Small workshops that make cable ladders weld hundreds of short, identical fillet seams a day, by hand, along frames up to 1.9 metres long. They need a four-axis Cartesian MIG/MAG welding machine that carries a torch along, up and down and across the work, and turns it about the vertical, so that one person can load a table and have its seams repeated without new teaching.

The machine stands on a narrow strip of floor beside the table. The table is loaded by crane from above, so nothing may stay over it between jobs. Behind the strip, the space higher than 0.9 m is free. The air carries spatter and grinding dust.

It must take a bought 350 A machine torch with a 22 mm barrel, a 16 mm cable and a Euro central connector, and 1.0 mm wire. The welding source and wire drum stand apart; their leads arrive from an overhead festoon. Stop signals come from the machine, the pendant, the table and the fence, and the torch must not drop when power fails.

The maker is a small welding and machining shop. Its press brake folds up to 1 m, and long milling is sent out.

| Need | Target or limit |
|---|---|
| Machines a year | 60 |
| Travel along the work | at least 1,900 mm, at 350 mm/s |
| Travel across the work | at least 1,000 mm, at 350 mm/s |
| Height of seams above the floor | 450 to 950 mm, at 150 mm/s |
| Turn of the torch | at least 360° |
| Load at the torch, with cable drag | 5 kg |
| Repeatability at the wire end | 0.2 mm |
| Floor strip | 3.3 m by 0.65 m |
| Height | at most 2.6 m |
| Mass | at most 900 kg |
| Supply | 220 V single phase, 2.5 kW |

---

**One-sided, because of the floor strip**

The welding force is almost nothing. What loads this machine is its own weight at long reach, the torch cable's drag and the stops. The strip decides the layout. A gantry would be stiffer, but its legs must straddle 1,000 mm of work, and I have 650 mm. So a column travels on a long base beside the table, and a boom climbs the column and reaches over the work.

The boom can stay still with a head running along it, or slide as a whole. A fixed boom would hang over the table during loading. I let it slide: rails and rack go on the boom, blocks and motor on the saddle. The price is a tail that sweeps behind the base. At the bottom of the lift the boom's underside is at 1,046 mm, inside the free space. There the tail can strike anyone who walks behind the base, so before release the fence must also enclose its sweep, about 1.6 m deep, and leave the controls outside; this takes walking room from the shop. The model still lacks this part of the fence. The wire feeder sits on that tail, where it helps to balance the head and keeps the torch cable's length constant.

**Base and column**

I give the travel 2,100 mm. With a 500 mm carriage, 172 mm at each end for folded bellows and overrun, and 8 mm margins, the base is 2,960 mm long.

At 60 a year, a cast bed would need patterns and a foundry. I weld the base from S235 tube with 6 mm walls, have it stress-relieved, and send it out to have 5 mm milled off the rail seats. Tubes that are welded shut get 7 mm vents. Posts stand every 710 mm.

I estimate the travelling mass at 265 kg and the boom's tipping moment at full reach at 500 N m, both to be confirmed by weighing. One rail then carries 1,300 + 500/0.23, about 3,500 N. A 100 by 60 tube with built-in ends sags about 0.03 mm under this between supports. The boom multiplies it by 1,607/230, so the torch may dip 0.2 mm along the way. That repeats on every pass and is taught out.

The column is a box of laser-cut plate, 170 mm wide and 1,005 mm high. The 218 mm saddle, 600 mm of lift, buffers and stops fill 938 mm of it. Keeping the saddle this short puts the lift blocks only 88 mm apart in height, so 500 N m becomes 5,700 N on each pair. Size 25 blocks, each rated above 25 kN, take that easily, but a taller saddle would be stiffer. I spend the height on stroke.

The boom is a 150 by 100 by 5 steel tube. At full reach the torch axis is 1,427 mm beyond the outer blocks, and 5 kg bends the tube by about 0.03 mm. Aluminium would bend three times as far.

**Four drives**

For travel, a ball screw of the lift's size fails on whirling. A 25 mm screw with 2.3 m between bearings whirls near 600 rpm, and 350 mm/s on a 10 mm lead needs 2,100. I use a module 2 rack and a 20-tooth pinion. I want both horizontal slides to stop from 400 mm/s in 0.11 s, which is 3.6 m/s². Travel then needs 265 × 3.6 = 960 N. A 750 W servo with a 10:1 reducer gives 2.4 × 10/0.02 = 1,200 N, or 1,050 N after losses, at 1,910 rpm, and 2,500 N at peak to cover friction and the rotor's inertia.

The reach moves about 90 kg and needs 320 N for the same stop. A 400 W servo on a similar rack drive gives 570 N. Both pinions overhang their reducers by 34.5 mm and load them with up to 2,660 and 1,490 N, so I order reinforced output bearings rated 4,200 and 2,800 N. The pinions are hardened 42CrMo4. The motor plates shift on slots, which set the mesh and leave 0.03 mm of backlash.

The lift hangs about 110 kg, or 1,080 N, on a 25 by 10 ball screw. A 750 W servo coupled directly would give only some 1,350 N and far more speed than needed. Through 3:1 it gives 3,800 N at 165 mm/s. Its spring-applied 3.2 N m brake holds 2π × 3.2 × 3/0.01 = 6,000 N. The screw hangs from paired angular-contact bearings, and its foot bearing floats.

**Turning a torch without winding up its cable**

A cable outside the turning axis would wrap round the head. I lead it down through a hollow C45 spindle with acetal liners, bored 17 mm for the 16 mm cable. The motor therefore stands beside the spindle and drives it through 40:1 and a 40 to 50 tooth spur pair. A 200 W servo gives 0.64 × 50 = 32 N m, or 25 N m after losses. Accelerating the holder takes under 3 N m; the rest is for cable twist.

A crank and links carry the torch beside the axis and bring the wire end back onto it, about 19 mm beyond the nozzle. Turning then changes the torch's direction and leaves the wire end in place. A 5 kg side pull at the wire makes about 29 N m on the spindle, or 700 N on bearings 40 mm apart; two 7006 bearings, each rated above 10 kN and preloaded back to back, carry it.

Crank, links and clamp are aluminium, to keep the boom's end light. A phenolic sleeve insulates the torch from them, and phenolic parts insulate the wire drive from the boom.

**Dust, cables and stops**

Bellows cover the travel and lift ways. Side guards cover the base's table side, in three 986 mm lengths to suit the press brake. The chain tray and cable duct are too long for it and must be folded elsewhere. A hand pump oils the covered blocks, the travel rack and the ball nut. The reach rails and rack lie open behind the boom and are greased by hand. That is a real maintenance task in this air. Whether it is enough isn't shown: I must work out its interval, or draw a cover, before release.

Three drag chains carry the cables. The reach chain bends at 38.5 mm, only 5.5 diameters of its 7 mm cables, so those must be rated for it. The supply bundle is clamped at the boom's tail, so its leads carry no pull.

The electrics are wired on two plates on the bench and go into the base's far bays, under a seal-welded roof. The operator's controls are on the last bay, beyond the tail's sweep. A safety relay takes all the stop signals. The axes brake at once, the lift brake closes after 0.3 s, and motor power drops after 0.4 s.

**Building and servicing it**

The base is welded, milled, painted, levelled and anchored by its four corner feet. Rails, rack and carriage follow. The column is built on the bench with its screw and drive, then bolted and dowelled to the carriage. Next come saddle, boom, head and torch, then the plates, chains and covers. Pins in carriage and saddle set the slides square. Motors come off without disturbing the meshes. But the lift motor contains the brake, and without it the 110 kg on the screw would run down, turning it with 1,080 × 0.01/2π = 1.7 N m. A prop would have to suit every height at which a motor can fail, so I lock the screw instead. Two M8 set screws in the pedestal are screwed out, cleaned of old thread lock together with their holes, and turned in by hand until both touch the coupling's lower hub, then tightened by turns to 5 N m. Each presses with about 3,000 N, and at a friction of 0.15 they hold 2 × 0.15 × 3,000 × 0.019 = 17 N m, ten times the load. Only then does the motor come off, with nobody under the boom. Once the new motor's brake holds, they are backed off until they stand 2.5 mm clear of the hub, and set with thread lock. To change a torch cable, one unscrews it at the torch and draws it up through the spindle.

**Check against the brief**

- Along the work: met, 2,100 mm at 400 mm/s, against 1,900 at 350.
- Across: met, 1,100 mm at 400 mm/s, against 1,000 at 350.
- Seam height: met, the wire end runs from about 415 to 1,015 mm, at 165 mm/s, against 450 to 950 at 150.
- Turn: met, 400° against 360°. Software limits protect the cable, but its life under this twist is to be tested.
- Torch: met, with a 22 mm sleeve, 17 mm bore, Euro socket and rolls for 1.0 mm wire.
- No new teaching: not shown. The table's locating stops and the stored programs have yet to be worked out and tried.
- Load of 5 kg: the drives carry it at full reach (the lift has 3,800 N for 1,130), and the boom's own bending is small; the give of rails, column and base together is to be tested.
- Repeatability of 0.2 mm: to be tested. Each rack axis has 0.03 mm in the mesh and 0.02 mm from 3 arcmin in the reducer.
- Floor strip: missed, because of the fence. The machine alone keeps to the strip, 2,964 mm over the end screws and 580 mm over the feet. The fence round the tail stands on floor behind the strip, where only the space above 0.9 m is free, so I must ask the buyer for that floor, and then work out the fence's line and its gate.
- Clear table: missed while the table stands at the strip's edge. It must start 400 mm from the base's side. With the holder turned towards the column, the head withdraws clear of it, and 1,040 mm of the reach still lies over it. From the rear feet to the table that makes 580 − 60 + 400 = 920 mm, 270 mm more than the strip, so I must ask the buyer whether that floor can be left open.
- Height: met, 2,311 mm to the top of the lift motor, against 2,600.
- Mass: 800 kg by estimate, to be weighed.
- Supply: to be measured. Servos at full output and 24 V supply add up to 2,220 W, which leaves 280 W for losses, too little if all axes peak together. At the speeds above, rated torque takes 480 + 250 + 750 + 100 = 1,580 W instead of 2,100, and the controller must be set to hold the axes' total power to that.
- Stops and holding the lift: provided, to be tested on every machine.
- 60 a year: the shapes need no moulds or patterns, but the shop's hours per machine must still be worked out.

design.py (build123d, millimetres) builds the pieces and their assembly, and ends with product, the parts list, where each made piece names the folder of its shop programs. Its other words: bodies: what moves as one, the first standing still; joins: how the copies of a body hold; joints: a tree, each at 0 in the pose drawn; couples: gears, screws, belts and cables; cables: drawn only; order: each copy with the way it comes from, and how far; show: about six seconds of the product at work; stands: false if it is held, hung or bolted down; mounted: what a wall, door or bench holds; slings: cloth or cord fast to two bodies; yearly: how many are made in a year; spec: the ratings, loads, sizes and flows of such a product; turn: leaves its place by turning; drives: what moves each axis; tools: tool points with their payload; unit: two parts of one bought reducer or screw; tolerances: datums, sizes and fits that matter, by piece. Part 1 of 5:

FILE: design.py
"""Four-axis Cartesian MIG/MAG welding robot: travel along the base, lift up the column, reach along the boom, turn of the torch."""

import math

from build123d import *


# ---------------------------------------------------------------- standard sizes
PITCH = {3: 0.5, 4: 0.7, 5: 0.8, 6: 1.0, 8: 1.25, 10: 1.5, 12: 1.75}
CLEAR = {3: 3.4, 4: 4.5, 5: 5.5, 6: 6.6, 8: 9, 10: 11, 12: 13.5}
COUNTERBORE = {5: 9.5, 6: 11, 8: 14.5, 10: 17.5}
CAP_HEAD = {3: (5.5, 2.5), 4: (7, 3), 5: (8.5, 4), 6: (10, 5), 8: (13, 6), 10: (16, 8), 12: (18, 10)}  # ISO 4762: head, key
BUTTON_HEAD = {4: (7.6, 2.2, 2.5), 5: (9.5, 2.75, 3)}  # ISO 7380: head, height, key
WASHER = {6: (6.4, 12, 1.6), 8: (8.4, 16, 1.6)}  # ISO 7089
KEYWAY = {5: 2.3, 6: 2.8, 8: 3.3}  # DIN 6885: depth in the hub
SHEET, STRIP, LEAD_IN = 2, 3, 0.5
# Profile rail guides to ISO 12090: the rail, then its block
GUIDE_30 = dict(w=28, h=26, screw=8, pitch=80, sink=(14, 12), length=2680, holes=34, top=45, skirt=6, bw=60, bl=97, across=40, along=40, tap=(8, 10))
GUIDE_25 = dict(w=23, h=22, screw=6, pitch=60, sink=(11, 9), length=850, holes=14, top=40, skirt=5.5, bw=48, bl=84, across=35, along=35, tap=(6, 8))
GUIDE_20 = dict(w=20, h=17.5, screw=5, pitch=60, sink=(9.5, 8.5), length=1660, holes=28, top=30, skirt=4.6, bw=44, bl=78, across=32, along=36, tap=(5, 6))
BLOCK_CAP = 13  # plastic ball return at each end of a block
SHOULDER, SEAT_STOCK = 3, 5  # height of the edge that a reference rail or a rack is set against, and what is milled off the welded seats
GUIDE_PIN = (8, 30)  # pressed in with retaining compound; two blocks of each axis are pushed against them, which sets the axes square
OIL_PORT, OIL_FITTING = 10, (9, 13)  # M6 port in a block's end cap, from the block's top, and the fitting in it
GREASE_NIPPLE, GREASE_FUNNEL = (9, 12.5), (6, 9.5)  # DIN 3405 C: its square and height, then its funnel and how far that stands from the stud's axis
# Servo and planetary reducer frames: motor face, then the reducer's output face
FRAME_80 = dict(side=80, pilot=70, circle=90, screw=6, shaft=19, stub=35, case=80, out_pilot=60, out_circle=70, out_screw=6, collar=22, key=5, adapter=45)
FRAME_60 = dict(side=60, pilot=50, circle=70, screw=5, shaft=14, stub=30, case=60, out_pilot=40, out_circle=52, out_screw=5, collar=22, key=5, adapter=36)
MOTOR_FLANGE, REDUCER_NOSE, SHAFT_COLLAR = 8, 14, 5
# The two rack drives have the next larger reducer: their pinions overhang by 34.5 and load it with up to 2660 N and 1490 N
TRAVEL_DRIVE = dict(FRAME_80, case=90, out_pilot=68, out_circle=80, collar=30, key=6, radial=4200, ratio=10, reducer=101, out=22, out_length=45, body=95, cap=36)
LIFT_DRIVE = dict(FRAME_80, ratio=3, reducer=101, out=16, out_length=45, body=133, cap=41)
REACH_DRIVE = dict(FRAME_60, case=70, out_pilot=52, out_circle=62, radial=2800, ratio=10, reducer=78, out=16, out_length=45, body=90, cap=28)
TURN_DRIVE = dict(FRAME_60, ratio=40, reducer=84, out=14, out_length=31, body=68, cap=26)
RACK_MODULE, PINION_TEETH, RACK_SIDE, RACK_PITCH_LINE, RACK_HOLE_LINE, RACK_HOLE_PITCH = 2, 20, 24, 22, 8, 125
TRAVEL_RACK, REACH_RACK = dict(teeth=356, holes=18), dict(teeth=188, holes=10)
PINION_HUB_D, PINION_HUB, PINION_FACE, BACKLASH, KEY = 30, 17, 25, 0.1, 5
TRAVEL_HUB_D, END_WASHER = 34, (5.5, 28, 4)
MESH_SET = 0.1  # each rack pinion is set this much deeper on its slots, which leaves 0.03 of backlash
PINION_R, RACK_PITCH = RACK_MODULE * PINION_TEETH / 2, math.pi * RACK_MODULE
SWITCH_D, SWITCH_L = 12, 50  # M12 x 1 inductive switch to IEC 60947-5-2

# ---------------------------------------------------------------- ranges
TRAVEL_RANGE, LIFT_RANGE, REACH_RANGE, TURN_RANGE = (-1050, 1050), (-295, 305), (-650, 450), (-200, 200)
TRIP, TRAVEL_OVERRUN, LIFT_OVERRUN, REACH_OVERRUN = 5, 22, 10, 15  # from the end of a range to its switch, and to its buffers

# ---------------------------------------------------------------- base
BASE_W, BASE_L, BASE_H = 460, 2960, 820
FOOT, FOOT_T, FOOT_OUT, GUSSET_H, GUSSET_TOE, ANCHOR_D, ANCHOR_X = 100, 10, 60, 45, 12, 18, 25
END_T, END_LAP = 10, 20
TUBE_WALL, TUBE_R = 6, 8
POST_W, POST_D, BEAM_W, BEAM_H, BAYS = 50, 100, 100, 60, 4
SIDE_X, INNER_X, MID_Y, LONG = BASE_W / 2, BASE_W / 2 - POST_W, BASE_L / 2, BASE_L - 2 * END_T
SILL_TOP, BEAM_LOW = FOOT_T + POST_D, BASE_H - BEAM_H
BAY_H, BAY_Z, BAY_PITCH = BEAM_LOW - SILL_TOP, (BEAM_LOW + SILL_TOP) / 2, (LONG - POST_D) / BAYS
BAY_W = BAY_PITCH - POST_D
VENT_D, VENT_Y, POST_VENT_Z = 7, -BAY_PITCH / 2, 30  # every tube that is welded shut has a vent, the long ones in the empty second bay
PANEL_RECESS, PANEL_GAP, PANEL_LAP, PANEL_SCREW_Y, PANEL_SCREW_Z = 4, 1.5, 24, BAY_W / 2 + 15, 260
BEAM_X, MIDDLE_BEAM_X, DECK_T = SIDE_X - BEAM_W / 2, -35, 4
DECK_XS = (MIDDLE_BEAM_X + BEAM_W / 2, SIDE_X - BEAM_W)
GUTTER_XS = (BEAM_W - SIDE_X, MIDDLE_BEAM_X - BEAM_W / 2)
DECK_LOW = BEAM_LOW + 12  # above the beams' corner radii, so that deck and gutter meet flat walls
DECK_X, DECK_TOP = sum(DECK_XS) / 2, DECK_LOW + DECK_T
WAY_X, GAUGE, SEAT_T, SEAT_END = 65, 230, 15, 8
SEAT_TOP = BASE_H + SEAT_T
RACK_OFFSET, RACK_RIDGE = 40, 8  # from the left rail to the rack's back, and the width of the shoulder there
END_PLATE_W, END_PLATE_H, END_PLATE_T = 318, 80, 4
GUARDS, GUARD_LOW, GUARD_TOP, GUARD_LIP, GUARD_SCREW_Z = 3, 790, 903, 18, 800  # three lengths for the press brake
GUARD_L = BASE_L / GUARDS
TRAY_X, TRAY_W, TRAY_H = -172, 76, 24
LOOM_Y, LOOM_HOLE, LOOM_OFFSET = 1624, 50, 5
STRIKER, STRIKER_X, JACK_Y, JACK_Z, JACK_L = (40, 290, 45), 108, 100, -9, 50  # a long key reaches the jack screw from the right, between carriage and rail
BUFFER, STOP_T, BUFFER_Z = (50, 40), 15, 850  # the buffer gives 20 before the bellows close
STOP_Y = TRAVEL_RANGE[1] + STRIKER[1] / 2 + TRAVEL_OVERRUN + BUFFER[1]
TRAVEL_SWITCH_Y, SWITCH_BRIDGE_H = TRAVEL_RANGE[1] + STRIKER[1] / 2 + TRIP, 33

# ---------------------------------------------------------------- carriage and column
CARRIAGE_W, CARRIAGE_L, CARRIAGE_T, TRAVEL_BLOCK_Y = 290, 500, 19, 180  # ground from 20 plate
CARRIAGE_TOP = SEAT_TOP + GUIDE_30["top"] + CARRIAGE_T
TRAVEL_MOTOR = (-GAUGE / 2 + RACK_OFFSET + RACK_PITCH_LINE + PINION_R, 162)
SKIRT_YS, SKIRT_GAP, OIL_PORT_Z = (-55, CARRIAGE_L / 2 - 4), 6, SEAT_TOP + 12
TRAVEL_PLATE, TRAVEL_WINDOW, REACH_PLATE, MESH_SLOT = (96, 144, 12), (96, 94), (112, 76, 10), 3
SCREW_Y, COLUMN_W, COLUMN_H, COLUMN_WALL, FRONT_WALL_T, PLATE_T = 1308, 170, 1005, 8, 12, 20
COLUMN_Z, COLUMN_IN = CARRIAGE_TOP + PLATE_T, COLUMN_W - 2 * COLUMN_WALL
COLUMN_FRONT, COLUMN_BACK, COLUMN_HEEL, HEEL_H = -30, 172, 242, 480  # along y from the ball screw
FRONT_WALL_Y, BACK_WALL_Y, COLUMN_FOOT_YS = 37, 152, (-58, 257)
LIFT_RAIL_X, LIFT_RAIL_Y, LIFT_SEAT_W, LIFT_SEAT_L, LIFT_BLOCK_Z = 51, 2, 30, 970, 44
COLUMN_FOOT_W = 278  # a little narrower than the carriage, for the vise
DOWEL_DEPTH, FOOT_SHIM = 12, 1
TOP_PLATE_XS, TOP_PLATE_YS = (-95, 85), (-56, 142)
TOP_PLATE_STEP = -22  # behind this the plate is flush with the column, where the lift chain rises past it
RISER, RISER_D, RISER_ENTRY_Z = (-14, 100), 28, 215  # way of the lift motor's cables up the column
LIFT_SWITCH_Y, LIFT_TARGET = -16, LIFT_BLOCK_Z + GUIDE_25["bl"] / 2 - BLOCK_CAP + TRIP  # the switches sense the steel bodies of the blocks
SCREW_D, SCREW_LEAD, JOURNAL, SCREW_END_D = 25, 10, 20, 15
NUT_D, NUT_L, NUT_FLANGE, NUT_CIRCLE = 40, 73, (62, 48, 12), 51  # DIN 69051-5 flanged nut
NUT_BRACKET, NUT_BORE, FOOT_BLOCK, FOOT_BEARING_LIP = (52, 70, 70), NUT_D + 0.2, (68, 66, 24), 36
THRUST_BEARING, FOOT_BEARING, HEAD_BEARING = (20, 47, 14), (20, 42, 12), (30, 55, 13)  # ISO 15: 7204, 6004 and 7006
FOOT_SEAT_DEPTH = 16  # the foot bearing floats in the middle of its seat, and follows the screw as it warms
CUP_D, CUP_FLANGE, CUP_L, PEDESTAL_FOOT_D, PEDESTAL_CIRCLE = 58, 8, 34, 94, 80
KEY_HOLE = 11  # passes an M6 screw and its key
PEDESTAL_H, PEDESTAL_FOOT_T, PEDESTAL_TOP_T, PEDESTAL_NECK, PEDESTAL_CONE, PEDESTAL_BORE = 84, 10, 12, 54, (66, 12), 42
SHIM = (37, 47, 0.5)  # DIN 988, its thickness picked to clamp the bearings
COUPLING, COUPLING_Z, COUPLING_SCREWS = (38, 50), 13, (31, 56)
LOCK_Z, LOCK_L = 18, 12  # two set screws that hold the coupling's lower hub while the lift motor, with its brake, is off

# ---------------------------------------------------------------- saddle and boom
BOOM_Z, BOOM_H, BOOM_D, BOOM_WALL, BOOM_XS, FLANGE_T = 1416, 150, 100, 5, (-1095, 1028), 12
LIFT_MIDDLE, LIFT_SWITCH_ZS = BOOM_Z + sum(LIFT_RANGE) / 2, (BOOM_Z + LIFT_RANGE[0] - LIFT_TARGET, BOOM_Z + LIFT_RANGE[1] + LIFT_TARGET)
SADDLE_XS, SADDLE_H, SADDLE_T = (-280, 220), 218, 20
SADDLE_BACK = SCREW_Y + LIFT_RAIL_Y - GUIDE_25["top"]
SADDLE_Y = SADDLE_BACK - SADDLE_T
REACH_BLOCK_XS, REACH_RAIL_Z, REACH_RAIL_X = (-120, 180), 50, WAY_X + (sum(SADDLE_XS) - sum(REACH_RANGE)) / 2
BOOM_SEAT_T, BOOM_SEAT_W, BOOM_SEAT_L, RACK_SEAT_YS, RACK_SEAT_L = 10, 26, 1770, (-12, 10), 1185
REACH_RAIL_Y = SADDLE_Y - GUIDE_20["top"]
BOOM_Y, BOOM_TOP = REACH_RAIL_Y - BOOM_SEAT_T - BOOM_D / 2, BOOM_Z + BOOM_H / 2
REACH_MOTOR, REBATE_FLOOR, PINION_WINDOW = (-225, 16), 8, 76
# Two polyurethane buffers at each end of lift and reach meet steel: the lift strikers, and the saddle's own ends
STOP_BLOCK, STOP_SCREWS, SMALL_BUFFER, SMALL_BUFFER_Z = (44, 20, 53), (22, 35), (25, 25), GUIDE_20["top"] + SADDLE_T / 2
LIFT_STRIKER, LIFT_STOP, LIFT_STOP_FOOT, LIFT_BUFFER_AT, SCREW_PASS = (74, 55, 12), (130, 30, 25), 18, (25, -15), SCREW_D + 4
LIFT_STOP_FACE = (LIFT_RANGE[1] - LIFT_RANGE[0] + SADDLE_H) / 2 + LIFT_OVERRUN + SMALL_BUFFER[1]
REACH_STOP_FACE = (REACH_RANGE[1] - REACH_RANGE[0] + SADDLE_XS[1] - SADDLE_XS[0]) / 2 + REACH_OVERRUN + SMALL_BUFFER[1]
# Each reach switch senses a dog of its own; all other steel passes 13 or more from its face
OUTER_SWITCH, INNER_SWITCH, OUTER_DOG, INNER_DOG, SWITCH_GAP = (-182, -16), (-172, 15), (40, 32, 8), (30, 16, 22), 2
DUCT, DUCT_XS, CHAIN_Y = (40, 20), (-235, 1036), 18
CLIP_XS, CLIP_Z, CLIP_TAB, TORCH_CABLE_D = (-187, 228, 688), 1438, 28, 16
BOOM_VENT = (-940, -25)
FEEDER_X, FEEDER_Y, FEEDER_PLATE, FEEDER_PLATE_X, FEEDER_FOOT = -1016, -15, (213, 208, 10), 12, (130, 32, 30)
ROLL_GAP, ROLL_GROOVE = 0.2, 0.6  # two 90 degree grooves close on a wire of 1.0
WIRE_Y, WIRE_Z, ROLL_D, ROLL_X, SOCKET_XS, PLUG_L = -25, 64, 34, 35, (82, 212), 112
SOCKET_D, NIPPLE_D, NIPPLE_X = 34, 10, SOCKET_XS[1] - 22
FEED_SHAFT_Z, FEED_PINION, FEED_PINION_HOLE, FEED_BUSH = 76, (17, 16.5), 19, (8, 12, 12, 2)  # bush: shank, its length, collar, its height
LEAD_HOLE, LEAD_HOLE_AT = 26, (88, 34)  # the welding lead passes the feeder plate
SOCKET_BRACKET, SOCKET_POST, SOCKET_FOOT = (71, 50, 90), 23, 15
BUNDLE_CLAMP, BUNDLE_AT = (30, 64, 70), (-1015, -34)  # DIN 3015 clamp on the boom's back
COIL_X, COIL_D, COIL_RADII = -881, 33, (135, 184)

# ---------------------------------------------------------------- head, holder and torch
HEAD_X, HEAD_Z, HEAD_W, HEAD_H, HEAD_NOSE, HEAD_NOSE_H, HEAD_CROWN = 1222, 1268, 106, 237, 47, 102, -35
HOOD_SLOT = (64, 28)
HEAD_BACK, HEAD_PLATE_H, HEAD_FLOOR_T, HEEL = BOOM_XS[1] + FLANGE_T - HEAD_X, 204, 18, (28, 42)
TURN_MODULE, WHEEL_TEETH, TURN_PINION_TEETH, WHEEL_FACE, WHEEL_L, WHEEL_KEY = 1.5, 50, 40, 12, 26, (8, 7, 14)
TURN_CENTRES = TURN_MODULE * (WHEEL_TEETH + TURN_PINION_TEETH) / 2
TURN_PINION_HUB, TURN_PINION_FACE = 14, 14
CASE_XS, CASE_W, CASE_H, CASE_ROOMS, BEARING_LIP, PINION_RECESS = (-110, 44), 100, 35, (82, 68), 49, (32, 9)
CASE_ROOM_H, WHEEL_Z = 18, 14  # the gears' room, and the middle of the wheel's teeth over the lower bearing
PRELOAD_SHIM = (30, 42, 1)  # DIN 988, picked so that the locknut preloads the back-to-back bearings with 300 N
SPINDLE_BORE, SPINDLE_SHOULDER, SPINDLE_FLANGE, SPINDLE_PILOT, SPINDLE_TOP, SPINDLE_CIRCLE = 20, 38, (66, 7), (32, 10), 68, 50
FIXED_SEAT = HEAD_BEARING[1] - 0.04  # P7 press fit of both bearings
LINER_BORE, LINER_L, LINER_COLLAR = 17, 43, (40, 8)
HOME_GAP = 1  # a 4 mm switch is sure of the aluminium crank within 1.3
HOME_SWITCH_X, KEY_SEAT = -130, 11
CRANK_T, CRANK_TAIL, CRANK_Z = 10, -142, -2 - SPINDLE_FLANGE[1]
LUG_X, LUG_DROP, LUG_R, LUG_W, HOLDER_T, HOLDER_Y = -86, 33, 33, 50, 15, 26
LINK_W, LINK_T, LINK_PITCH, LINK_TILT, PIVOT_D = 50, 8, 97, 6, 10.2
TORCH_TILT, ARM_PIVOT = 16, (-40, 66)
CLAMP_W, CLAMP_H, CLAMP_FRONT, CLAMP_SCREW_Y, SLIT = 40, 22, -31, -22, 3
SLEEVE_D, SLEEVE_COLLAR, TORCH_D, TORCH_TOP = 28, (32, 4), 22, 95
INDEX_L, INDEX_Y = 16, TORCH_D / 2 - 2  # the index screw, and its point in the barrel
NECK_D, NECK_DROP, NECK_R, NECK_BEND, NECK_END, NOZZLE_L = 16, 68, 75, 57, 35, 82
INSULATOR_COLLAR = (19, 4)

# ---------------------------------------------------------------- bellows and drag chains
CLOTH, CHAIN_WALL, CHAIN_END = 1.2, 1.5, 40
# Width, height, link pitch, bend radius, and the two runs from the middle of the bend
TRAVEL_CHAIN = dict(w=65, h=32, link=45, r=82, fixed=740, moving=645)
LIFT_CHAIN = dict(w=65, h=32, link=45, r=82, fixed=640, moving=277)
REACH_CHAIN = dict(w=50, h=22, link=30, r=38.5, fixed=385, moving=490)
TRAVEL_BEND_Y, LIFT_BEND, REACH_BEND_X = 778, (-62, 1394, 1722), -635
LIFT_TRAY_X, LIFT_TRAY_ZS = -153, (940, 1480)
PUMP_AT = (-115, -5)
DISTRIBUTOR, DISTRIBUTOR_AT, OIL_CROSSING = (16, 56, 12), (-156, -46), 10
POWER, ENCODER, LEAD, LANE = 7, 6, 4, 7.5  # diameters, and the pitch of the cables in a chain
# Diameter and lane of each cable of the loom
LOOM = {"travel power": (POWER, -1, 1), "travel encoder": (ENCODER, -1, -1), "lift power": (POWER, -2, 1), "lift encoder": (ENCODER, -2, 0), "brake": (LEAD, -2, -1),
        "reach power": (POWER, 1, -1), "reach encoder": (ENCODER, 1, 1), "turn power": (POWER, 0, 1), "turn encoder": (ENCODER, 0, 0), "home switch": (LEAD, 0, -1),
        "lower switch": (LEAD, 2, -1), "upper switch": (LEAD, -1, 0), "outer switch": (LEAD, 1.25, 0), "inner switch": (LEAD, 0.7, 0), "bond": (POWER, 2, 1)}
GROMMETS = {"Loom grommet": (LOOM_HOLE, SHEET + TUBE_WALL), "Beam grommet": (LOOM_HOLE, TUBE_WALL),
            "Deck grommet": (16, DECK_T), "Riser grommet": (RISER_D, COLUMN_WALL), "Lead grommet": (11, COLUMN_WALL)}  # hole and wall

# ---------------------------------------------------------------- electrics
PANEL, PANEL_T, PANEL_Z, SPACER, STUD_L = (570, 490), 4, 395, 10, 25  # each plate is wired on the bench and goes straight in through its bay
EARTH_LUG, BOND_LUG, EARTH_BAR, COVER_EARTH_AT = (4.3, 9, 1), (6.4, 13, 2), (12, 130, 12), (190, 230)
SERVO_DRIVE, CONTROLLER, MAINS_FILTER, BOARD = (55, 170, 150), (220, 140, 45), (60, 110, 45), (120, 80, 1.6)
DRIVE_AT = [(150 - 100 * k, 80) for k in range(4)]
CONTROLLER_AT, FILTER_AT, EARTH_BAR_AT, DIN_AT, DIN_L = (100, 110), (-200, 90), (-90, 90), (0, -140), 500
BOARD_AT, EARTH_AT, STANDOFF = (-100, -140), (-230, -60), 10
BOARD_TERMINALS = {"supply": (-36, 33), "controller": (10, 33), "brake": (-36, -33), "welder": (14, -33)}
# Places along the top-hat rail; width, height and depth
MODULES = {"Breaker": ([-205], 36, 85, 70), "Contactor": ([-150, -95], 45, 80, 85), "Safety relay": ([-35], 45, 100, 115),
           "Power supply": ([35], 40, 125, 113), "Terminal strip": ([150], 150, 50, 45)}
# Units in 22.3 holes to IEC 60947-5-1
CONTROLS = {"Stop button": (-200, 230), "Reset button": (-110, 230), "Isolator": (60, 230), "Pendant socket": (-200, -200), "Station socket": (-130, -200),
            "Fence socket": (-60, -200), "Welder socket": (60, -200), "Mains gland": (190, -200)}
CONTROL_D, CONTROL_L, FAN, FAN_T, FAN_HOLES = 22, 40, 120, 38, 105


# ================================================================ features
CUT = Mode.SUBTRACT
UP = (Align.CENTER, Align.CENTER, Align.MIN)
DOWN = (Align.CENTER, Align.CENTER, Align.MAX)
TURNED = {"+Z": (0, 0, 0), "-Z": (180, 0, 0), "+X": (0, 90, 0), "-X": (0, -90, 0), "+Y": (-90, 0, 0), "-Y": (90, 0, 0)}


def span(size, middle=0):
    return middle - size / 2, middle + size / 2


def row(count, pitch, middle=0):
    return [middle + (k - (count - 1) / 2) * pitch for k in range(count)]


def grid(xs, ys, zs):
    """Every point with one of these x, y and z; a single number stands for itself."""
    xs, ys, zs = (v if isinstance(v, (list, tuple)) else [v] for v in (xs, ys, zs))
    return [(x, y, z) for x in xs for y in ys for z in zs]


def polar(r, degrees):
    return r * math.cos(math.radians(degrees)), r * math.sin(math.radians(degrees))


def bolt_circle(d, z, angles=(45, 135, 225, 315)):
    return [(*polar(d / 2, a), z) for a in angles]


def shifted(points, x=0, y=0, z=0):
    return [(a + x, b + y, c + z) for a, b, c in points]


def facing(side, points):
    """Places on a face that looks toward that side."""
    return [Location(point, TURNED[side]) for point in points]


def block(xs, ys, zs, mode=Mode.ADD):
    with Locations(tuple(sum(v) / 2 for v in (xs, ys, zs))):
        Box(*(abs(b - a) for a, b in (xs, ys, zs)), mode=mode)


def rod(d, low, high, mode=Mode.ADD):
    with Locations((0, 0, low)):
        Cylinder(d / 2, high - low, align=UP, mode=mode)


def boss(side, points, d, height):
    with Locations(*facing(side, points)):
        Cylinder(d / 2, height, align=UP)


def drill(side, points, d, depth):
    with Locations(*facing(side, points)):
        Cylinder(d / 2, depth, align=DOWN, mode=CUT)


def tap(side, points, size, depth, blind=True):
    """A thread at its major diameter; under a blind one the tap drill goes three pitches on."""
    drill(side, points, size, depth)
    if blind:
        drill(side, points, round(size - PITCH[size], 1), depth + 3 * PITCH[size])


def dowel_holes(points, d, side="+Z"):
    """Blind, so that no dowel can drop out; the drill goes 0.5 past the reamer."""
    drill(side, points, d, DOWEL_DEPTH)
    drill(side, points, d - 0.2, DOWEL_DEPTH + 0.5)
    with Locations(*(at * Pos(0, 0, -DOWEL_DEPTH - 0.5) for at in facing(side, points))):
        Cone(0, (d - 0.2) / 2, 0.3 * (d - 0.2), align=DOWN, mode=CUT)


def counterbore(side, points, size, depth, sink=None):
    drill(side, points, CLEAR[size], depth)
    drill(side, points, COUNTERBORE[size], sink or size + 0.5)


def lead_in(side, points, d):
    with Locations(*facing(side, points)):
        Cone(d / 2, d / 2 + LEAD_IN, LEAD_IN, align=DOWN, mode=CUT)


def outline(plane, corners, radius=0):
    with BuildSketch(plane) as sketch:
        Polygon(*corners, align=None)
        if radius:
            fillet(sketch.vertices(), radius)
    return sketch.sketch


def oblong(plane, us, vs, radius=0):
    return outline(plane, [(us[0], vs[0]), (us[1], vs[0]), (us[1], vs[1]), (us[0], vs[1])], radius)


def folded(plane, middle_line, t):
    """The section of a bent sheet, with an inside radius of one thickness."""
    with BuildSketch(plane) as sketch:
        with BuildLine():
            FilletPolyline(*middle_line, radius=1.5 * t)
        trace(line_width=t)
    return sketch.sketch


def turned(steps):
    """The half section of a turned piece, from its diameters and heights."""
    return outline(Plane.XZ, [(d / 2, z) for d, z in steps])


def tube_section(plane, w, h, wall=TUBE_WALL):
    with BuildSketch(plane) as sketch:
        RectangleRounded(w, h, TUBE_R)
        RectangleRounded(w - 2 * wall, h - 2 * wall, TUBE_R - wall, mode=CUT)
    return sketch.sketch


def gear_section(plane, module, teeth):
    """Involute teeth of 20 degrees, the first on +x."""
    pitch_r = module * teeth / 2
    base_r, root_r, tip_r = pitch_r * math.cos(math.radians(20)), pitch_r - 1.25 * module, pitch_r + module

    def involute(r):
        angle = math.acos(min(base_r / r, 1))
        return math.tan(angle) - angle

    def half(r):
        return math.degrees((math.pi * module / 2 - BACKLASH) / (2 * pitch_r) + involute(pitch_r) - involute(r))

    start_r = max(base_r, root_r)
    with BuildSketch(plane) as sketch:
        with BuildLine():
            for a in (360 * k / teeth for k in range(teeth)):
                for way in (-1, 1):
                    ThreePointArc(*(polar(r, a + way * half(r)) for r in (start_r, pitch_r, tip_r)))
                    if start_r > root_r:
                        Line(*(polar(r, a + way * half(r)) for r in (root_r, start_r)))
                ThreePointArc(*(polar(tip_r, a + way * half(tip_r)) for way in (-1, 0, 1)))
                ThreePointArc(*(polar(root_r, b) for b in (a + half(root_r), a + 180 / teeth, a + 360 / teeth - half(root_r))))
        make_face()
    return sketch.sketch


def keyed_bore(d, width, length):
    """A bore with a keyway to DIN 6885, on +x."""
    rod(d, 0, length, CUT)
    lead_in("+Z", [(0, 0, length)], d)
    lead_in("-Z", [(0, 0, 0)], d)
    block((0, d / 2 + KEYWAY[width]), span(width), (0, length), CUT)


def grille():
    """Air slots over a 120 mm fan."""
    with BuildSketch() as sketch:
        for y in row(11, 10):
            with Locations((0, y)):
                SlotOverall(2 * round(math.sqrt(56**2 - y**2)), 5)
    return sketch.sketch


# ================================================================ hole patterns, each in the frame of the piece that the screws' heads bear on
def rail_holes(guide, z=0):
    return grid(row(guide["holes"], guide["pitch"]), 0, z)


def rack_holes(rack, y, z):
    return grid(row(rack["holes"], RACK_HOLE_PITCH), y, z)


def pairs(middles, pitch):
    return [v for middle in middles for v in span(pitch, middle)]


POST_YS, BAY_YS = row(BAYS + 1, BAY_PITCH, MID_Y), row(BAYS, BAY_PITCH, MID_Y)
COVER_HOLES = grid(span(2 * PANEL_SCREW_Y), span(2 * PANEL_SCREW_Z), SHEET)
GUARD_YS, GUARD_HOLE_YS = row(GUARDS, GUARD_L), row(3, 420)
TRAY_HOLE_YS = (-1450, 300, 860, 1450)
CHAIN_HOLES = span(46)
REACH_CHAIN_HOLES = span(36)
TRAVEL_ANCHOR_Y = TRAVEL_BEND_Y + TRAVEL_CHAIN["fixed"] - CHAIN_END / 2 - MID_Y
BRIDGE_HOLES = grid(-42, span(16), STRIP)
BELLOWS_XS, BELLOWS_FRAME_Z, BELLOWS_FLAP = row(3, 120), 60, 16
END_PLATE_HOLES = grid(span(GAUGE), -END_PLATE_T, SEAT_T / 2)
FLAP_XS = row(3, 70)
LIFT_FLAP_XS, LIFT_FLAP_Z = span(120), SADDLE_H / 2 - 6
TRAVEL_BLOCK_HOLES = grid(pairs(span(GAUGE), GUIDE_30["across"]), pairs(span(2 * TRAVEL_BLOCK_Y), GUIDE_30["along"]), 0)
TRAVEL_PLATE_HOLES = grid(span(56), span(120), 0)
SKIRT_HOLES = grid(-CARRIAGE_W / 2 - SHEET, (-30, 230), -CARRIAGE_T / 2)
STRIKER_HOLES = grid(0, row(3, 80), 0)
TRAVEL_PINS = grid((GAUGE - GUIDE_30["bw"] - GUIDE_PIN[0]) / 2, span(410), 0)
LIFT_PINS = grid(LIFT_RAIL_X - (GUIDE_25["bw"] + GUIDE_PIN[0]) / 2, 0, span(140))
REACH_PINS = grid(REACH_BLOCK_XS, SADDLE_T, REACH_RAIL_Z - (GUIDE_20["bw"] + GUIDE_PIN[0]) / 2)  # they also carry the boom while it is screwed on
DISTRIBUTOR_HOLES, DISTRIBUTOR_OUTLETS = grid(-3, span(30), DISTRIBUTOR[2]), grid(DISTRIBUTOR[0] / 2, row(5, OIL_CROSSING), DISTRIBUTOR[2] / 2)
CARRIAGE_DISTRIBUTOR_X, RACK_OILER_AT = (DISTRIBUTOR[0] - CARRIAGE_W) / 2, (TRAVEL_MOTOR[0] - PINION_R, 0, -CARRIAGE_T)
NUT_PORT = (-18.5, 0, -NUT_FLANGE[2])
FRAME_BOND, TABLE_BOND = (20, 1000, -BEAM_H / 2), (-BEAM_W / 2, 1425, 0)
COLUMN_BONDS, SADDLE_BONDS, BOOM_BOND = grid(-COLUMN_WALL / 2, 65, (30, 130)), grid(INNER_SWITCH[0], SADDLE_T, (-22, 40)), (-190, 29, BOOM_H / 2)
PEDESTAL_ANGLES = (0, 90, 180, 270)
LIFT_STOP_HOLES = grid(span(2 * LIFT_RAIL_X), LIFT_RAIL_Y - LIFT_STOP_FOOT, LIFT_STOP[2] / 2)
LIFT_BUFFERS = grid(span(2 * LIFT_BUFFER_AT[0]), LIFT_BUFFER_AT[1], 0)
LIFT_STRIKER_HOLES = grid(row(4, 18), 9, 0)
COLUMN_BOLTS = grid(span(240), row(4, 58, 138), 0)
COLUMN_DOWELS = [(-120, 81, 0), (120, 196, 0)]
TOP_PLATE_HOLES = grid(span(110), (72, 122), PLATE_T)
TOP_PLATE_DOWELS = [(-55, 97, 0), (30, 72, 0)]
FOOT_BLOCK_HOLES = grid(span(54), FRONT_WALL_Y - FOOT_BLOCK[1], FOOT_BLOCK[2] / 2)
FOOT_BLOCK_Z = 7
NUT_ANGLES = (45, 90, 135, 225, 270, 315)
NUT_BRACKET_HOLES = grid(span(30), 0, (-8, 22))
LIFT_BLOCK_HOLES = grid(pairs(span(2 * LIFT_RAIL_X), GUIDE_25["across"]), 0, pairs(span(2 * LIFT_BLOCK_Z), GUIDE_25["along"]))
REACH_BLOCK_HOLES = grid(pairs(REACH_BLOCK_XS, GUIDE_20["along"]), SADDLE_T, pairs(span(2 * REACH_RAIL_Z), GUIDE_20["across"]))
REACH_GUARD_XS, REACH_GUARD_YS, REACH_GUARD_HOLES = (-266, -193), (-38, 10), grid(span(26, REACH_MOTOR[0]), REBATE_FLOOR / 2, BOOM_H / 2 + SHEET)
REACH_PLATE_HOLES = grid(span(92), span(48), 0)
TOW_ARM_Y, TOW_ARM_HOLES = TRAVEL_BEND_Y + TRAVEL_CHAIN["moving"] - CHAIN_END / 2, grid(-STRIP, span(24), 0)
LIFT_TRAY_Y = LIFT_BEND[1] + LIFT_CHAIN["r"] + LIFT_CHAIN["h"] / 2
LIFT_TRAY_HOLES = grid(-SHEET, -56, (180, 340, 500))
LIFT_TOW_HOLES = grid(span(36), STRIP, -4)
REACH_TOW_X, REACH_TOW_HOLES = -167, grid(span(18), 12, STRIP)
OUTER_DOG_X = WAY_X + OUTER_SWITCH[0] - REACH_RANGE[1] - TRIP - OUTER_DOG[0] / 2
INNER_DOG_X = WAY_X + INNER_SWITCH[0] - REACH_RANGE[0] + TRIP + INNER_DOG[0] / 2
OUTER_DOG_HOLES, INNER_DOG_HOLES = grid(span(24), -4, OUTER_DOG[2]), grid(span(14), 0, INNER_DOG[2])
REACH_SWITCH_HOLES = grid(span(14), STRIP, -58)
PUMP_HOLES = grid(14, span(56), 6)
FLANGE_HOLES = grid(0, span(60), span(100))
FLANGE_DOWELS = grid(0, 0, span(110))
DUCT_HOLES = grid(row(3, 560, sum(DUCT_XS) / 2), 11, DUCT[1])
FEEDER_FOOT_HOLES = grid(span(104), FEEDER_FOOT[1] / 2, FEEDER_FOOT[2])
FEEDER_PLATE_HOLES = grid(row(3, 28), FEEDER_FOOT[1], FEEDER_FOOT[2] / 2)
WIRE_DRIVE_HOLES = [(-14, 0, WIRE_Z), (14, 0, WIRE_Z), (0, 0, 112)]
SOCKET_BRACKET_AT, SOCKET_BRACKET_HOLES = (SOCKET_XS[1] - 1, WIRE_Y), grid((-62, -40), 13, SOCKET_FOOT)
BUNDLE_CLAMP_HOLES = grid(0, BUNDLE_CLAMP[1], span(52))
FLOOR_HOLES = grid(HEAD_BACK + FLANGE_T / 2, row(3, 38), 0)
FLOOR_DOWELS = grid(HEAD_BACK + FLANGE_T / 2, span(38), 0)
CHEEK_HOLES = [(HEAD_BACK + 22, HEAD_FLOOR_T / 2), (18, HEAD_FLOOR_T / 2), (HEAD_BACK + FLANGE_T / 2, 50), (HEAD_BACK + FLANGE_T / 2, 212)]
CASE_HOLES = grid((-100, 33), span(80), CASE_H)
CASE_DOWELS = [(-38, -42, 0), (-44, 42, 0)]
LUG_HOLES = grid(span(30, LUG_X), HOLDER_Y + HOLDER_T / 2, 0)
CLAMP_HOLES = grid(span(22), HOLDER_Y, 0)
PANEL_HOLES = grid(span(PANEL[0] - 40), span(PANEL[1] - 40), 0)
BOARD_HOLES = grid(span(BOARD[0] - 10), span(BOARD[1] - 10), 0)
FAN_SCREWS = grid(span(FAN_HOLES), span(FAN_HOLES), SHEET)
DIN_HOLES = grid(row(3, 240), 0, 1)


def ear_holes(size):
    return grid(0, span(size[1] + 14), SHEET)


# ================================================================ base
def make_end_frame():
    toe = SIDE_X + FOOT_OUT
    half = [(toe, FOOT_T), (toe, FOOT_T + GUSSET_TOE), (SIDE_X, FOOT_T + GUSSET_H), (SIDE_X, BASE_H)]
    with BuildPart() as frame:
        extrude(outline(Plane.XZ, half + [(-x, z) for x, z in reversed(half)]), END_T, dir=(0, 1, 0))
        extrude(oblong(Plane.XZ, span(2 * INNER_X - 6), span(BAY_H, BAY_Z - 3), 3), END_T, dir=(0, 1, 0), mode=CUT)
    return frame.part


def make_foot():
    with BuildPart() as foot:
        extrude(oblong(Plane.XY, span(FOOT), span(FOOT), 2), FOOT_T)
        drill("+Z", [(ANCHOR_X, 0, FOOT_T)], ANCHOR_D, FOOT_T)  # for an M16 floor anchor
    return foot.part


def make_foot_gusset():
    with BuildPart() as gusset:
        extrude(outline(Plane.XZ, [(0, 0), (FOOT_OUT, 0), (FOOT_OUT, GUSSET_TOE), (0, GUSSET_H)]), END_T / 2, both=True)
    return gusset.part


def make_sill():
    with BuildPart() as sill:
        extrude(tube_section(Plane.XZ, POST_W, POST_D), LONG / 2, both=True)
        drill("-Z", [(0, VENT_Y, -POST_D / 2)], VENT_D, TUBE_WALL)
    return sill.part


def make_post():
    """All ten are alike; those on the left take the covers' screws."""
    with BuildPart() as post:
        extrude(tube_section(Plane.XY, POST_W, POST_D), BAY_H / 2, both=True)
        for side, y in zip(("-Y", "+Y"), span(POST_D)):  # two vents, as an end frame covers one on each corner post
            drill(side, [(0, y, POST_VENT_Z - BAY_H / 2)], VENT_D, TUBE_WALL)
        tap("-X", grid(-POST_W / 2, span(BAY_PITCH - 2 * PANEL_SCREW_Y), span(2 * PANEL_SCREW_Z)), 5, TUBE_WALL, blind=False)
    return post.part


def make_cross_tube():
    with BuildPart() as tube:
        extrude(tube_section(Plane.YZ, POST_W, POST_D), INNER_X, both=True)
        drill("-Z", [(0, 0, -POST_D / 2)], VENT_D, TUBE_WALL)
    return tube.part


def make_middle_beam():
    with BuildPart() as beam:
        extrude(tube_section(Plane.XZ, BEAM_W, BEAM_H), LONG / 2, both=True)
        drill("-Z", [(0, VENT_Y, -BEAM_H / 2)], VENT_D, TUBE_WALL)
    return beam.part


def make_guard_beam():
    with BuildPart() as beam:
        add(make_middle_beam())
        tap("+X", grid(BEAM_W / 2, [a + b for a in GUARD_YS for b in GUARD_HOLE_YS], GUARD_SCREW_Z - BEAM_LOW - BEAM_H / 2), 5, TUBE_WALL, blind=False)
    return beam.part


def make_tray_beam():
    x = TRAY_X + BEAM_X
    with BuildPart() as beam:
        add(make_middle_beam())
        drill("+Z", [(x, LOOM_Y - MID_Y, BEAM_H / 2)], LOOM_HOLE, BEAM_H)
        tap("+Z", shifted(grid(0, TRAY_HOLE_YS, 0) + grid(CHAIN_HOLES, TRAVEL_ANCHOR_Y, 0), x, 0, BEAM_H / 2), 5, TUBE_WALL, blind=False)
        for side, at in (("-Z", FRAME_BOND), ("-X", TABLE_BOND)):
            tap(side, [at], 6, TUBE_WALL, blind=False)
    return beam.part


def make_deck():
    """Seal-welded all round: it roofs the cabinet, and keeps the spent oil until it is wiped out."""
    with BuildPart() as deck:
        block(span(DECK_XS[1] - DECK_XS[0]), span(LONG), (0, DECK_T))
        for y in span(2 * TRAVEL_SWITCH_Y):
            drill("+Z", [(STRIKER_X - DECK_X, y, DECK_T)], *GROMMETS["Deck grommet"])
            tap("+Z", shifted(BRIDGE_HOLES, STRIKER_X - DECK_X, y, DECK_T - STRIP), 4, DECK_T, blind=False)
    return deck.part


def make_gutter():
    with BuildPart() as gutter:
        block(span(GUTTER_XS[1] - GUTTER_XS[0]), span(LONG), (0, DECK_T))
    return gutter.part


def make_cabinet_floor():
    with BuildPart() as floor:
        block(span(2 * INNER_X - 2), span(LONG - 6), (0, STRIP))
    return floor.part


def rail_seat(guide, length, ys, t):
    """A strip along x under z = 0, with the rail's reference shoulder on -y."""
    block(span(length), ys, (-t, 0))
    block(span(length), (ys[0], -guide["w"] / 2), (0, SHOULDER))
    tap("+Z", rail_holes(guide), guide["screw"], min(t, 15), blind=t > 15)


def make_travel_seat():
    length = BASE_L - 2 * SEAT_END
    with BuildPart() as seat:
        block(span(length), span(50), (-SEAT_T, 0))  # the second rail is set by dial gauge, so it has no shoulder
        tap("+Z", rail_holes(GUIDE_30), GUIDE_30["screw"], SEAT_T, blind=False)
        for side, x in zip(("-X", "+X"), span(length)):
            tap(side, [(x, 0, -SEAT_T / 2)], 6, 12)
    return seat.part


def make_master_seat():
    """Carries the reference rail and the rack."""
    length = BASE_L - 2 * SEAT_END
    with BuildPart() as seat:
        rail_seat(GUIDE_30, length, (-20, RACK_OFFSET + 2 * RACK_HOLE_LINE), SEAT_T)
        block(span(length), (RACK_OFFSET - RACK_RIDGE, RACK_OFFSET), (0, SHOULDER))
        tap("+Z", shifted(rack_holes(TRAVEL_RACK, RACK_OFFSET + RACK_HOLE_LINE, 0), -TRAVEL_MOTOR[1]), 6, SEAT_T, blind=False)
        for side, x in zip(("-X", "+X"), span(length)):
            tap(side, [(x, 0, -SEAT_T / 2)], 6, 12)
    return seat.part


def make_travel_stop():
    """A bulkhead across the trough, with a lug for the buffer."""
    (left, right), lug = (x - STRIKER_X for x in DECK_XS), -BUFFER[0] / 2
    low, high = BASE_H - TUBE_R - DECK_TOP, BUFFER_Z + BUFFER[0] / 2 - DECK_TOP
    with BuildPart() as stop:
        extrude(outline(Plane.XZ, [(left, 0), (right, 0), (right, high), (lug, high), (lug, low + 20), (lug - 20, low), (left, low)]), STOP_T / 2, both=True)
        tap("-Y", [(0, -STOP_T / 2, BUFFER_Z - DECK_TOP)], 10, STOP_T, blind=False)
    return stop.part


def make_switch_bridge():
    low, high = STRIP / 2, SWITCH_BRIDGE_H - STRIP / 2
    with BuildPart() as bridge:
        extrude(folded(Plane.XZ, [(-52, low), (-24, low), (-24, high), (15, high)], STRIP), 15, both=True)
        drill("+Z", BRIDGE_HOLES, CLEAR[4], STRIP)
        tap("+Z", [(0, 0, SWITCH_BRIDGE_H)], SWITCH_D, STRIP, blind=False)
    return bridge.part


def make_end_panel():
    with BuildPart() as panel:
        block(span(2 * INNER_X - 1), (0, SHEET), (-BAY_H / 2 - END_LAP, BAY_H / 2 - 0.5))
    return panel.part


def make_side_panel():
    """A pan that fills a bay from inside, where it is stitch-welded to the posts."""
    face, leg, edge = POST_W - PANEL_RECESS - SHEET / 2, BAY_W / 2 - PANEL_GAP - SHEET / 2, BAY_W / 2 + PANEL_LAP
    half = [(-SHEET / 2, edge), (-SHEET / 2, leg), (face, leg)]
    with BuildPart() as panel:
        extrude(folded(Plane.XY, half + [(x, -y) for x, y in reversed(half)], SHEET), BAY_H / 2 - PANEL_GAP, both=True)
    return panel.part


def make_service_cover():
    with BuildPart() as cover:
        extrude(oblong(Plane.XY, span(BAY_W + 2 * PANEL_LAP), span(BAY_H + 2 * PANEL_LAP), 6), SHEET)
        drill("+Z", COVER_HOLES, CLEAR[6], SHEET)
    return cover.part


def make_fan_cover():
    with BuildPart() as cover:
        add(make_service_cover())
        extrude(grille(), SHEET, mode=CUT)
        drill("+Z", FAN_SCREWS, CLEAR[4], SHEET)
    return cover.part


def make_control_cover():
    with BuildPart() as cover:
        add(make_fan_cover())
        drill("+Z", [(*at, SHEET) for at in CONTROLS.values()], CONTROL_D + 0.3, SHEET)
        drill("+Z", [(*COVER_EARTH_AT, SHEET)], CLEAR[4], SHEET)
    return cover.part


def make_side_guard():
    top = GUARD_TOP - GUARD_SCREW_Z - SHEET / 2
    with BuildPart() as guard:
        extrude(folded(Plane.XZ, [(SHEET / 2, GUARD_LOW - GUARD_SCREW_Z), (SHEET / 2, top), (SHEET - GUARD_LIP, top)], SHEET), math.floor(GUARD_L) / 2, both=True)
        drill("+X", grid(SHEET, GUARD_HOLE_YS, 0), CLEAR[6], SHEET)
    return guard.part


def make_end_plate():
    with BuildPart() as plate:
        extrude(oblong(Plane.XZ, span(END_PLATE_W), (0, END_PLATE_H), 2), END_PLATE_T)
        drill("-Y", END_PLATE_HOLES, CLEAR[6], END_PLATE_T)
        tap("-Y", grid(BELLOWS_XS, -END_PLATE_T, BELLOWS_FRAME_Z), 4, END_PLATE_T, blind=False)
    return plate.part


def make_chain_tray():
    with BuildPart() as tray:
        block(span(TRAY_W), span(BASE_L), (0, TRAY_H))
        block(span(TRAY_W - 2 * SHEET), span(BASE_L), (SHEET, TRAY_H), CUT)
        drill("+Z", [(0, LOOM_Y - MID_Y, SHEET)], LOOM_HOLE, SHEET)
        drill("+Z", grid(0, TRAY_HOLE_YS, SHEET) + grid(CHAIN_HOLES, TRAVEL_ANCHOR_Y, SHEET), CLEAR[5], SHEET)
    return tray.part


def mounting_plate(units):
    extrude(oblong(Plane.XY, span(PANEL[0]), span(PANEL[1]), 5), -PANEL_T)
    drill("+Z", PANEL_HOLES, 7.5, PANEL_T)
    tap("+Z", [p for at, size in units for p in shifted(ear_holes(size), *at, -SHEET)], 4, PANEL_T, blind=False)


def make_electrical_plate():
    with BuildPart() as plate:
        mounting_plate([(CONTROLLER_AT, CONTROLLER), (FILTER_AT, MAINS_FILTER), (EARTH_BAR_AT, EARTH_BAR)])
        tap("+Z", shifted(DIN_HOLES, *DIN_AT, -1), 4, PANEL_T, blind=False)
    return plate.part


def make_drive_plate():
    with BuildPart() as plate:
        mounting_plate([(at, SERVO_DRIVE) for at in DRIVE_AT])
        tap("+Z", shifted(BOARD_HOLES, *BOARD_AT), 3, PANEL_T, blind=False)
        tap("+Z", [(*EARTH_AT, 0)], 4, PANEL_T, blind=False)
    return plate.part


def make_relay_board():
    with BuildPart() as board:
        Box(*BOARD, align=UP)
        drill("-Z", BOARD_HOLES, 3.2, BOARD[2])
    return board.part


# ================================================================ carriage
def make_carriage():
    x, y = TRAVEL_MOTOR
    with BuildPart() as carriage:
        extrude(oblong(Plane.XY, span(CARRIAGE_W), span(CARRIAGE_L), 5), -CARRIAGE_T)
        extrude(oblong(Plane.XY, span(TRAVEL_WINDOW[0], x), span(TRAVEL_WINDOW[1], y), 6), -CARRIAGE_T, mode=CUT)  # the reducer's window
        with BuildSketch():  # slots that set the mesh
            with Locations(*shifted(TRAVEL_PLATE_HOLES, x, y)):
                SlotCenterToCenter(MESH_SLOT, CLEAR[8])
        extrude(amount=-CARRIAGE_T, mode=CUT)
        counterbore("+Z", TRAVEL_BLOCK_HOLES + shifted(STRIKER_HOLES, STRIKER_X - WAY_X), 8, CARRIAGE_T)
        tap("+Z", shifted(COLUMN_BOLTS, y=SCREW_Y - MID_Y), 12, CARRIAGE_T, blind=False)
        dowel_holes(shifted(COLUMN_DOWELS, y=SCREW_Y - MID_Y), 10)
        tap("+Z", grid(FLAP_XS, span(CARRIAGE_L - BELLOWS_FLAP), 0), 4, 8)
        tap("-X", shifted(TOW_ARM_HOLES, STRIP - CARRIAGE_W / 2, TOW_ARM_Y - MID_Y, -CARRIAGE_T / 2), 6, 12)
        tap("-X", shifted(SKIRT_HOLES, SHEET), 5, 10)
        drill("+Z", TRAVEL_PINS, GUIDE_PIN[0], CARRIAGE_T)
        tap("-Z", shifted(DISTRIBUTOR_HOLES, CARRIAGE_DISTRIBUTOR_X, 0, -CARRIAGE_T - DISTRIBUTOR[2]), 4, 10)
        tap("-Z", [RACK_OILER_AT], 6, 8)
    return carriage.part


def make_pinion_guard():
    """Keeps fingers from the travel pinion on the side that has no side guard."""
    with BuildPart() as guard:
        extrude(oblong(Plane.YZ.offset(-CARRIAGE_W / 2), SKIRT_YS, (BASE_H + SKIRT_GAP - CARRIAGE_TOP, 0), 4), SHEET, dir=(-1, 0, 0))
        drill("-X", SKIRT_HOLES, CLEAR[5], SHEET)
        drill("+X", [(-CARRIAGE_W / 2, -6, OIL_PORT_Z - CARRIAGE_TOP)], 11, SHEET)  # for the oil line
    return guard.part


def make_travel_motor_plate():
    w, length, t = TRAVEL_PLATE
    with BuildPart() as plate:
        extrude(oblong(Plane.XY, span(w), span(length), 4), -t)
        rod(TRAVEL_DRIVE["out_pilot"], -t, 0, CUT)
        lead_in("+Z", [(0, 0, 0)], TRAVEL_DRIVE["out_pilot"])
        drill("-Z", bolt_circle(TRAVEL_DRIVE["out_circle"], -t), CLEAR[6], t)
        tap("+Z", TRAVEL_PLATE_HOLES, 8, t, blind=False)
    return plate.part


def make_striker():
    """Meets the buffers, trips the limit switches and holds the jack screw of the mesh."""
    with BuildPart() as striker:
        Box(*STRIKER, align=DOWN)
        tap("+Z", STRIKER_HOLES, 8, 17)
        tap("+X", [(STRIKER[0] / 2, JACK_Y, JACK_Z)], 8, STRIKER[0], blind=False)
        drill("+X", grid(STRIKER[0] / 2, span(2 * OIL_CROSSING), -DISTRIBUTOR[2] / 2), 6.5, STRIKER[0])  # for the right blocks' oil lines
    return striker.part


def rack_pinion(drive, hub):
    with BuildPart() as pinion:
        rod(hub, 0, PINION_HUB)
        extrude(gear_section(Plane.XY.offset(PINION_HUB), RACK_MODULE, PINION_TEETH), PINION_FACE, dir=(0, 0, 1))
        keyed_bore(drive["out"], drive["key"], PINION_HUB + PINION_FACE)
    return pinion.part


def make_travel_pinion():
    return rack_pinion(TRAVEL_DRIVE, TRAVEL_HUB_D)


def make_rack_pinion():
    return rack_pinion(REACH_DRIVE, PINION_HUB_D)

def make_tow_arm():
    """Tows the travel chain from the carriage's edge."""
    x = TRAY_X - WAY_X + CARRIAGE_W / 2
    top = BASE_H + SHEET + 2 * TRAVEL_CHAIN["r"] - CARRIAGE_TOP + CARRIAGE_T / 2
    with BuildPart() as arm:
        extrude(folded(Plane.XZ, [(-STRIP / 2, -9), (-STRIP / 2, top - STRIP / 2), (x - 33, top - STRIP / 2)], STRIP), CHAIN_END / 2, both=True)
        drill("-X", TOW_ARM_HOLES, CLEAR[6], STRIP)
        drill("+Z", shifted(grid(CHAIN_HOLES, 0, top), x), CLEAR[5], STRIP)
    return arm.part


# ================================================================ column
def make_column_foot():
    with BuildPart() as foot:
        extrude(oblong(Plane.XY, span(COLUMN_FOOT_W), COLUMN_FOOT_YS, 5), -PLATE_T)
        drill("+Z", COLUMN_BOLTS, CLEAR[12], PLATE_T)
        drill("+Z", COLUMN_DOWELS, 10, PLATE_T)
        tap("+Z", shifted(PUMP_HOLES, *PUMP_AT, -6), 5, 12)
    return foot.part


def column_side():
    corners = [(COLUMN_FRONT, 0), (COLUMN_HEEL, 0), (COLUMN_BACK, HEEL_H), (COLUMN_BACK, COLUMN_H), (COLUMN_FRONT, COLUMN_H)]
    extrude(outline(Plane.YZ, corners), COLUMN_WALL / 2, both=True)
    tap("-Y", grid(0, COLUMN_FRONT, (BELLOWS_FLAP / 2, COLUMN_H - BELLOWS_FLAP / 2)), 4, 8)


def make_column_right_side():
    with BuildPart() as side:
        column_side()
        tap("+X", [(COLUMN_WALL / 2, LIFT_SWITCH_Y, LIFT_SWITCH_ZS[1] - COLUMN_Z)], SWITCH_D, COLUMN_WALL, blind=False)
        drill("+X", [(COLUMN_WALL / 2, RISER[1], LIFT_SWITCH_ZS[1] - COLUMN_Z)], *GROMMETS["Lead grommet"])  # for the switch's lead
    return side.part


def make_column_left_side():
    with BuildPart() as side:
        column_side()
        tap("-X", [(-COLUMN_WALL / 2, LIFT_SWITCH_Y, LIFT_SWITCH_ZS[0] - COLUMN_Z)], SWITCH_D, COLUMN_WALL, blind=False)
        tap("-X", shifted(LIFT_TRAY_HOLES, SHEET - COLUMN_WALL / 2, LIFT_TRAY_Y - SCREW_Y, LIFT_TRAY_ZS[0] - COLUMN_Z), 5, COLUMN_WALL, blind=False)
        tap("-X", COLUMN_BONDS, 6, COLUMN_WALL, blind=False)
    return side.part


def make_column_front():
    with BuildPart() as wall:
        block(span(COLUMN_IN), (0, FRONT_WALL_T), (0, COLUMN_H - PLATE_T))
        tap("-Y", [(x, 0, z + FOOT_BLOCK_Z) for x, _, z in FOOT_BLOCK_HOLES], 6, FRONT_WALL_T, blind=False)
    return wall.part


def make_column_back():
    with BuildPart() as wall:
        block(span(COLUMN_IN), (0, COLUMN_WALL), (0, COLUMN_H - PLATE_T))
        drill("-Y", [(RISER[0], 0, RISER_ENTRY_Z)], RISER_D, COLUMN_WALL)
    return wall.part


def make_column_cap():
    with BuildPart() as cap:
        block(span(COLUMN_IN), (FRONT_WALL_Y, BACK_WALL_Y + COLUMN_WALL), (-PLATE_T, 0))
        drill("+Z", [(*RISER, 0)], RISER_D, PLATE_T)
        tap("+Z", shifted(TOP_PLATE_HOLES, z=-PLATE_T), 10, PLATE_T, blind=False)
        dowel_holes(TOP_PLATE_DOWELS, 8)
    return cap.part


def make_lift_seat():
    with BuildPart() as seat:
        rail_seat(GUIDE_25, LIFT_SEAT_L, span(LIFT_SEAT_W), FRONT_WALL_Y - LIFT_RAIL_Y)
        tap("+Z", grid(span(2 * LIFT_STOP_FACE + LIFT_STOP[2]), 0, 0), 10, 20)
    return seat.part


def make_top_plate():
    (left, right), (front, back), side = TOP_PLATE_XS, TOP_PLATE_YS, -COLUMN_W / 2
    with BuildPart() as plate:
        extrude(outline(Plane.XY, [(left, front), (right, front), (right, back), (side, back), (side, TOP_PLATE_STEP), (left, TOP_PLATE_STEP)], 4), PLATE_T)
        rod(CUP_D, 0, PLATE_T, CUT)
        lead_in("+Z", [(0, 0, PLATE_T)], CUP_D)
        drill("-Z", [(*RISER, 0)], RISER_D, PLATE_T)
        drill("-Z", TOP_PLATE_DOWELS, 8, PLATE_T)
        counterbore("+Z", TOP_PLATE_HOLES, 10, PLATE_T)
        counterbore("-Z", bolt_circle(PEDESTAL_CIRCLE, 0, PEDESTAL_ANGLES), 6, PLATE_T)
    return plate.part


def make_bearing_cup():
    """Holds the pair of angular-contact bearings that the ball screw hangs in."""
    seat, depth, pilot, c = THRUST_BEARING[1], 2 * THRUST_BEARING[2], CUP_D - 0.04, LEAD_IN
    with BuildPart() as cup:
        revolve(turned([(40, -CUP_L), (pilot - 2 * c, -CUP_L), (pilot, c - CUP_L), (pilot, 0), (PEDESTAL_FOOT_D, 0), (PEDESTAL_FOOT_D, CUP_FLANGE),
                        (seat + 2 * c, CUP_FLANGE), (seat, CUP_FLANGE - c), (seat, -depth), (40, -depth)]), Axis.Z)
        drill("+Z", bolt_circle(PEDESTAL_CIRCLE, CUP_FLANGE, PEDESTAL_ANGLES), CLEAR[6], CUP_FLANGE)
    return cup.part


def make_pedestal():
    """Carries the lift reducer; its spigot clamps the bearings' outer rings."""
    spigot, top, pilot, under, c = THRUST_BEARING[1] - 0.04, FRAME_80["side"] + 2, FRAME_80["out_pilot"], PEDESTAL_H - PEDESTAL_TOP_T, LEAD_IN
    end = SHIM[2] - CUP_FLANGE
    with BuildPart() as pedestal:
        revolve(turned([(PEDESTAL_BORE, end), (spigot - 2 * c, end), (spigot, end + c), (spigot, 0), (PEDESTAL_FOOT_D, 0),
                        (PEDESTAL_FOOT_D, PEDESTAL_FOOT_T), (PEDESTAL_CONE[0], PEDESTAL_FOOT_T), (PEDESTAL_NECK, PEDESTAL_FOOT_T + PEDESTAL_CONE[1]),
                        (PEDESTAL_NECK, under), (top, under), (top, PEDESTAL_H), (pilot + 2 * c, PEDESTAL_H), (pilot, PEDESTAL_H - c),
                        (pilot, PEDESTAL_H - 4), (PEDESTAL_BORE, PEDESTAL_H - 4)]), Axis.Z)
        tap("-Z", bolt_circle(PEDESTAL_CIRCLE, 0, PEDESTAL_ANGLES), 6, PEDESTAL_FOOT_T, blind=False)
        drill("-Z", bolt_circle(FRAME_80["out_circle"], 0), KEY_HOLE, PEDESTAL_FOOT_T + PEDESTAL_CONE[1])  # in line with the reducer's screws
        drill("+Z", bolt_circle(FRAME_80["out_circle"], PEDESTAL_H), CLEAR[6], PEDESTAL_TOP_T)
        drill("+Y", grid(0, PEDESTAL_NECK / 2, COUPLING_SCREWS), KEY_HOLE, 10)  # key holes for the coupling
        for side, x in zip(("-X", "+X"), span(PEDESTAL_CONE[0])):  # for the lock screws
            tap(side, [(x, 0, LOCK_Z)], 8, 13, blind=False)
    return pedestal.part
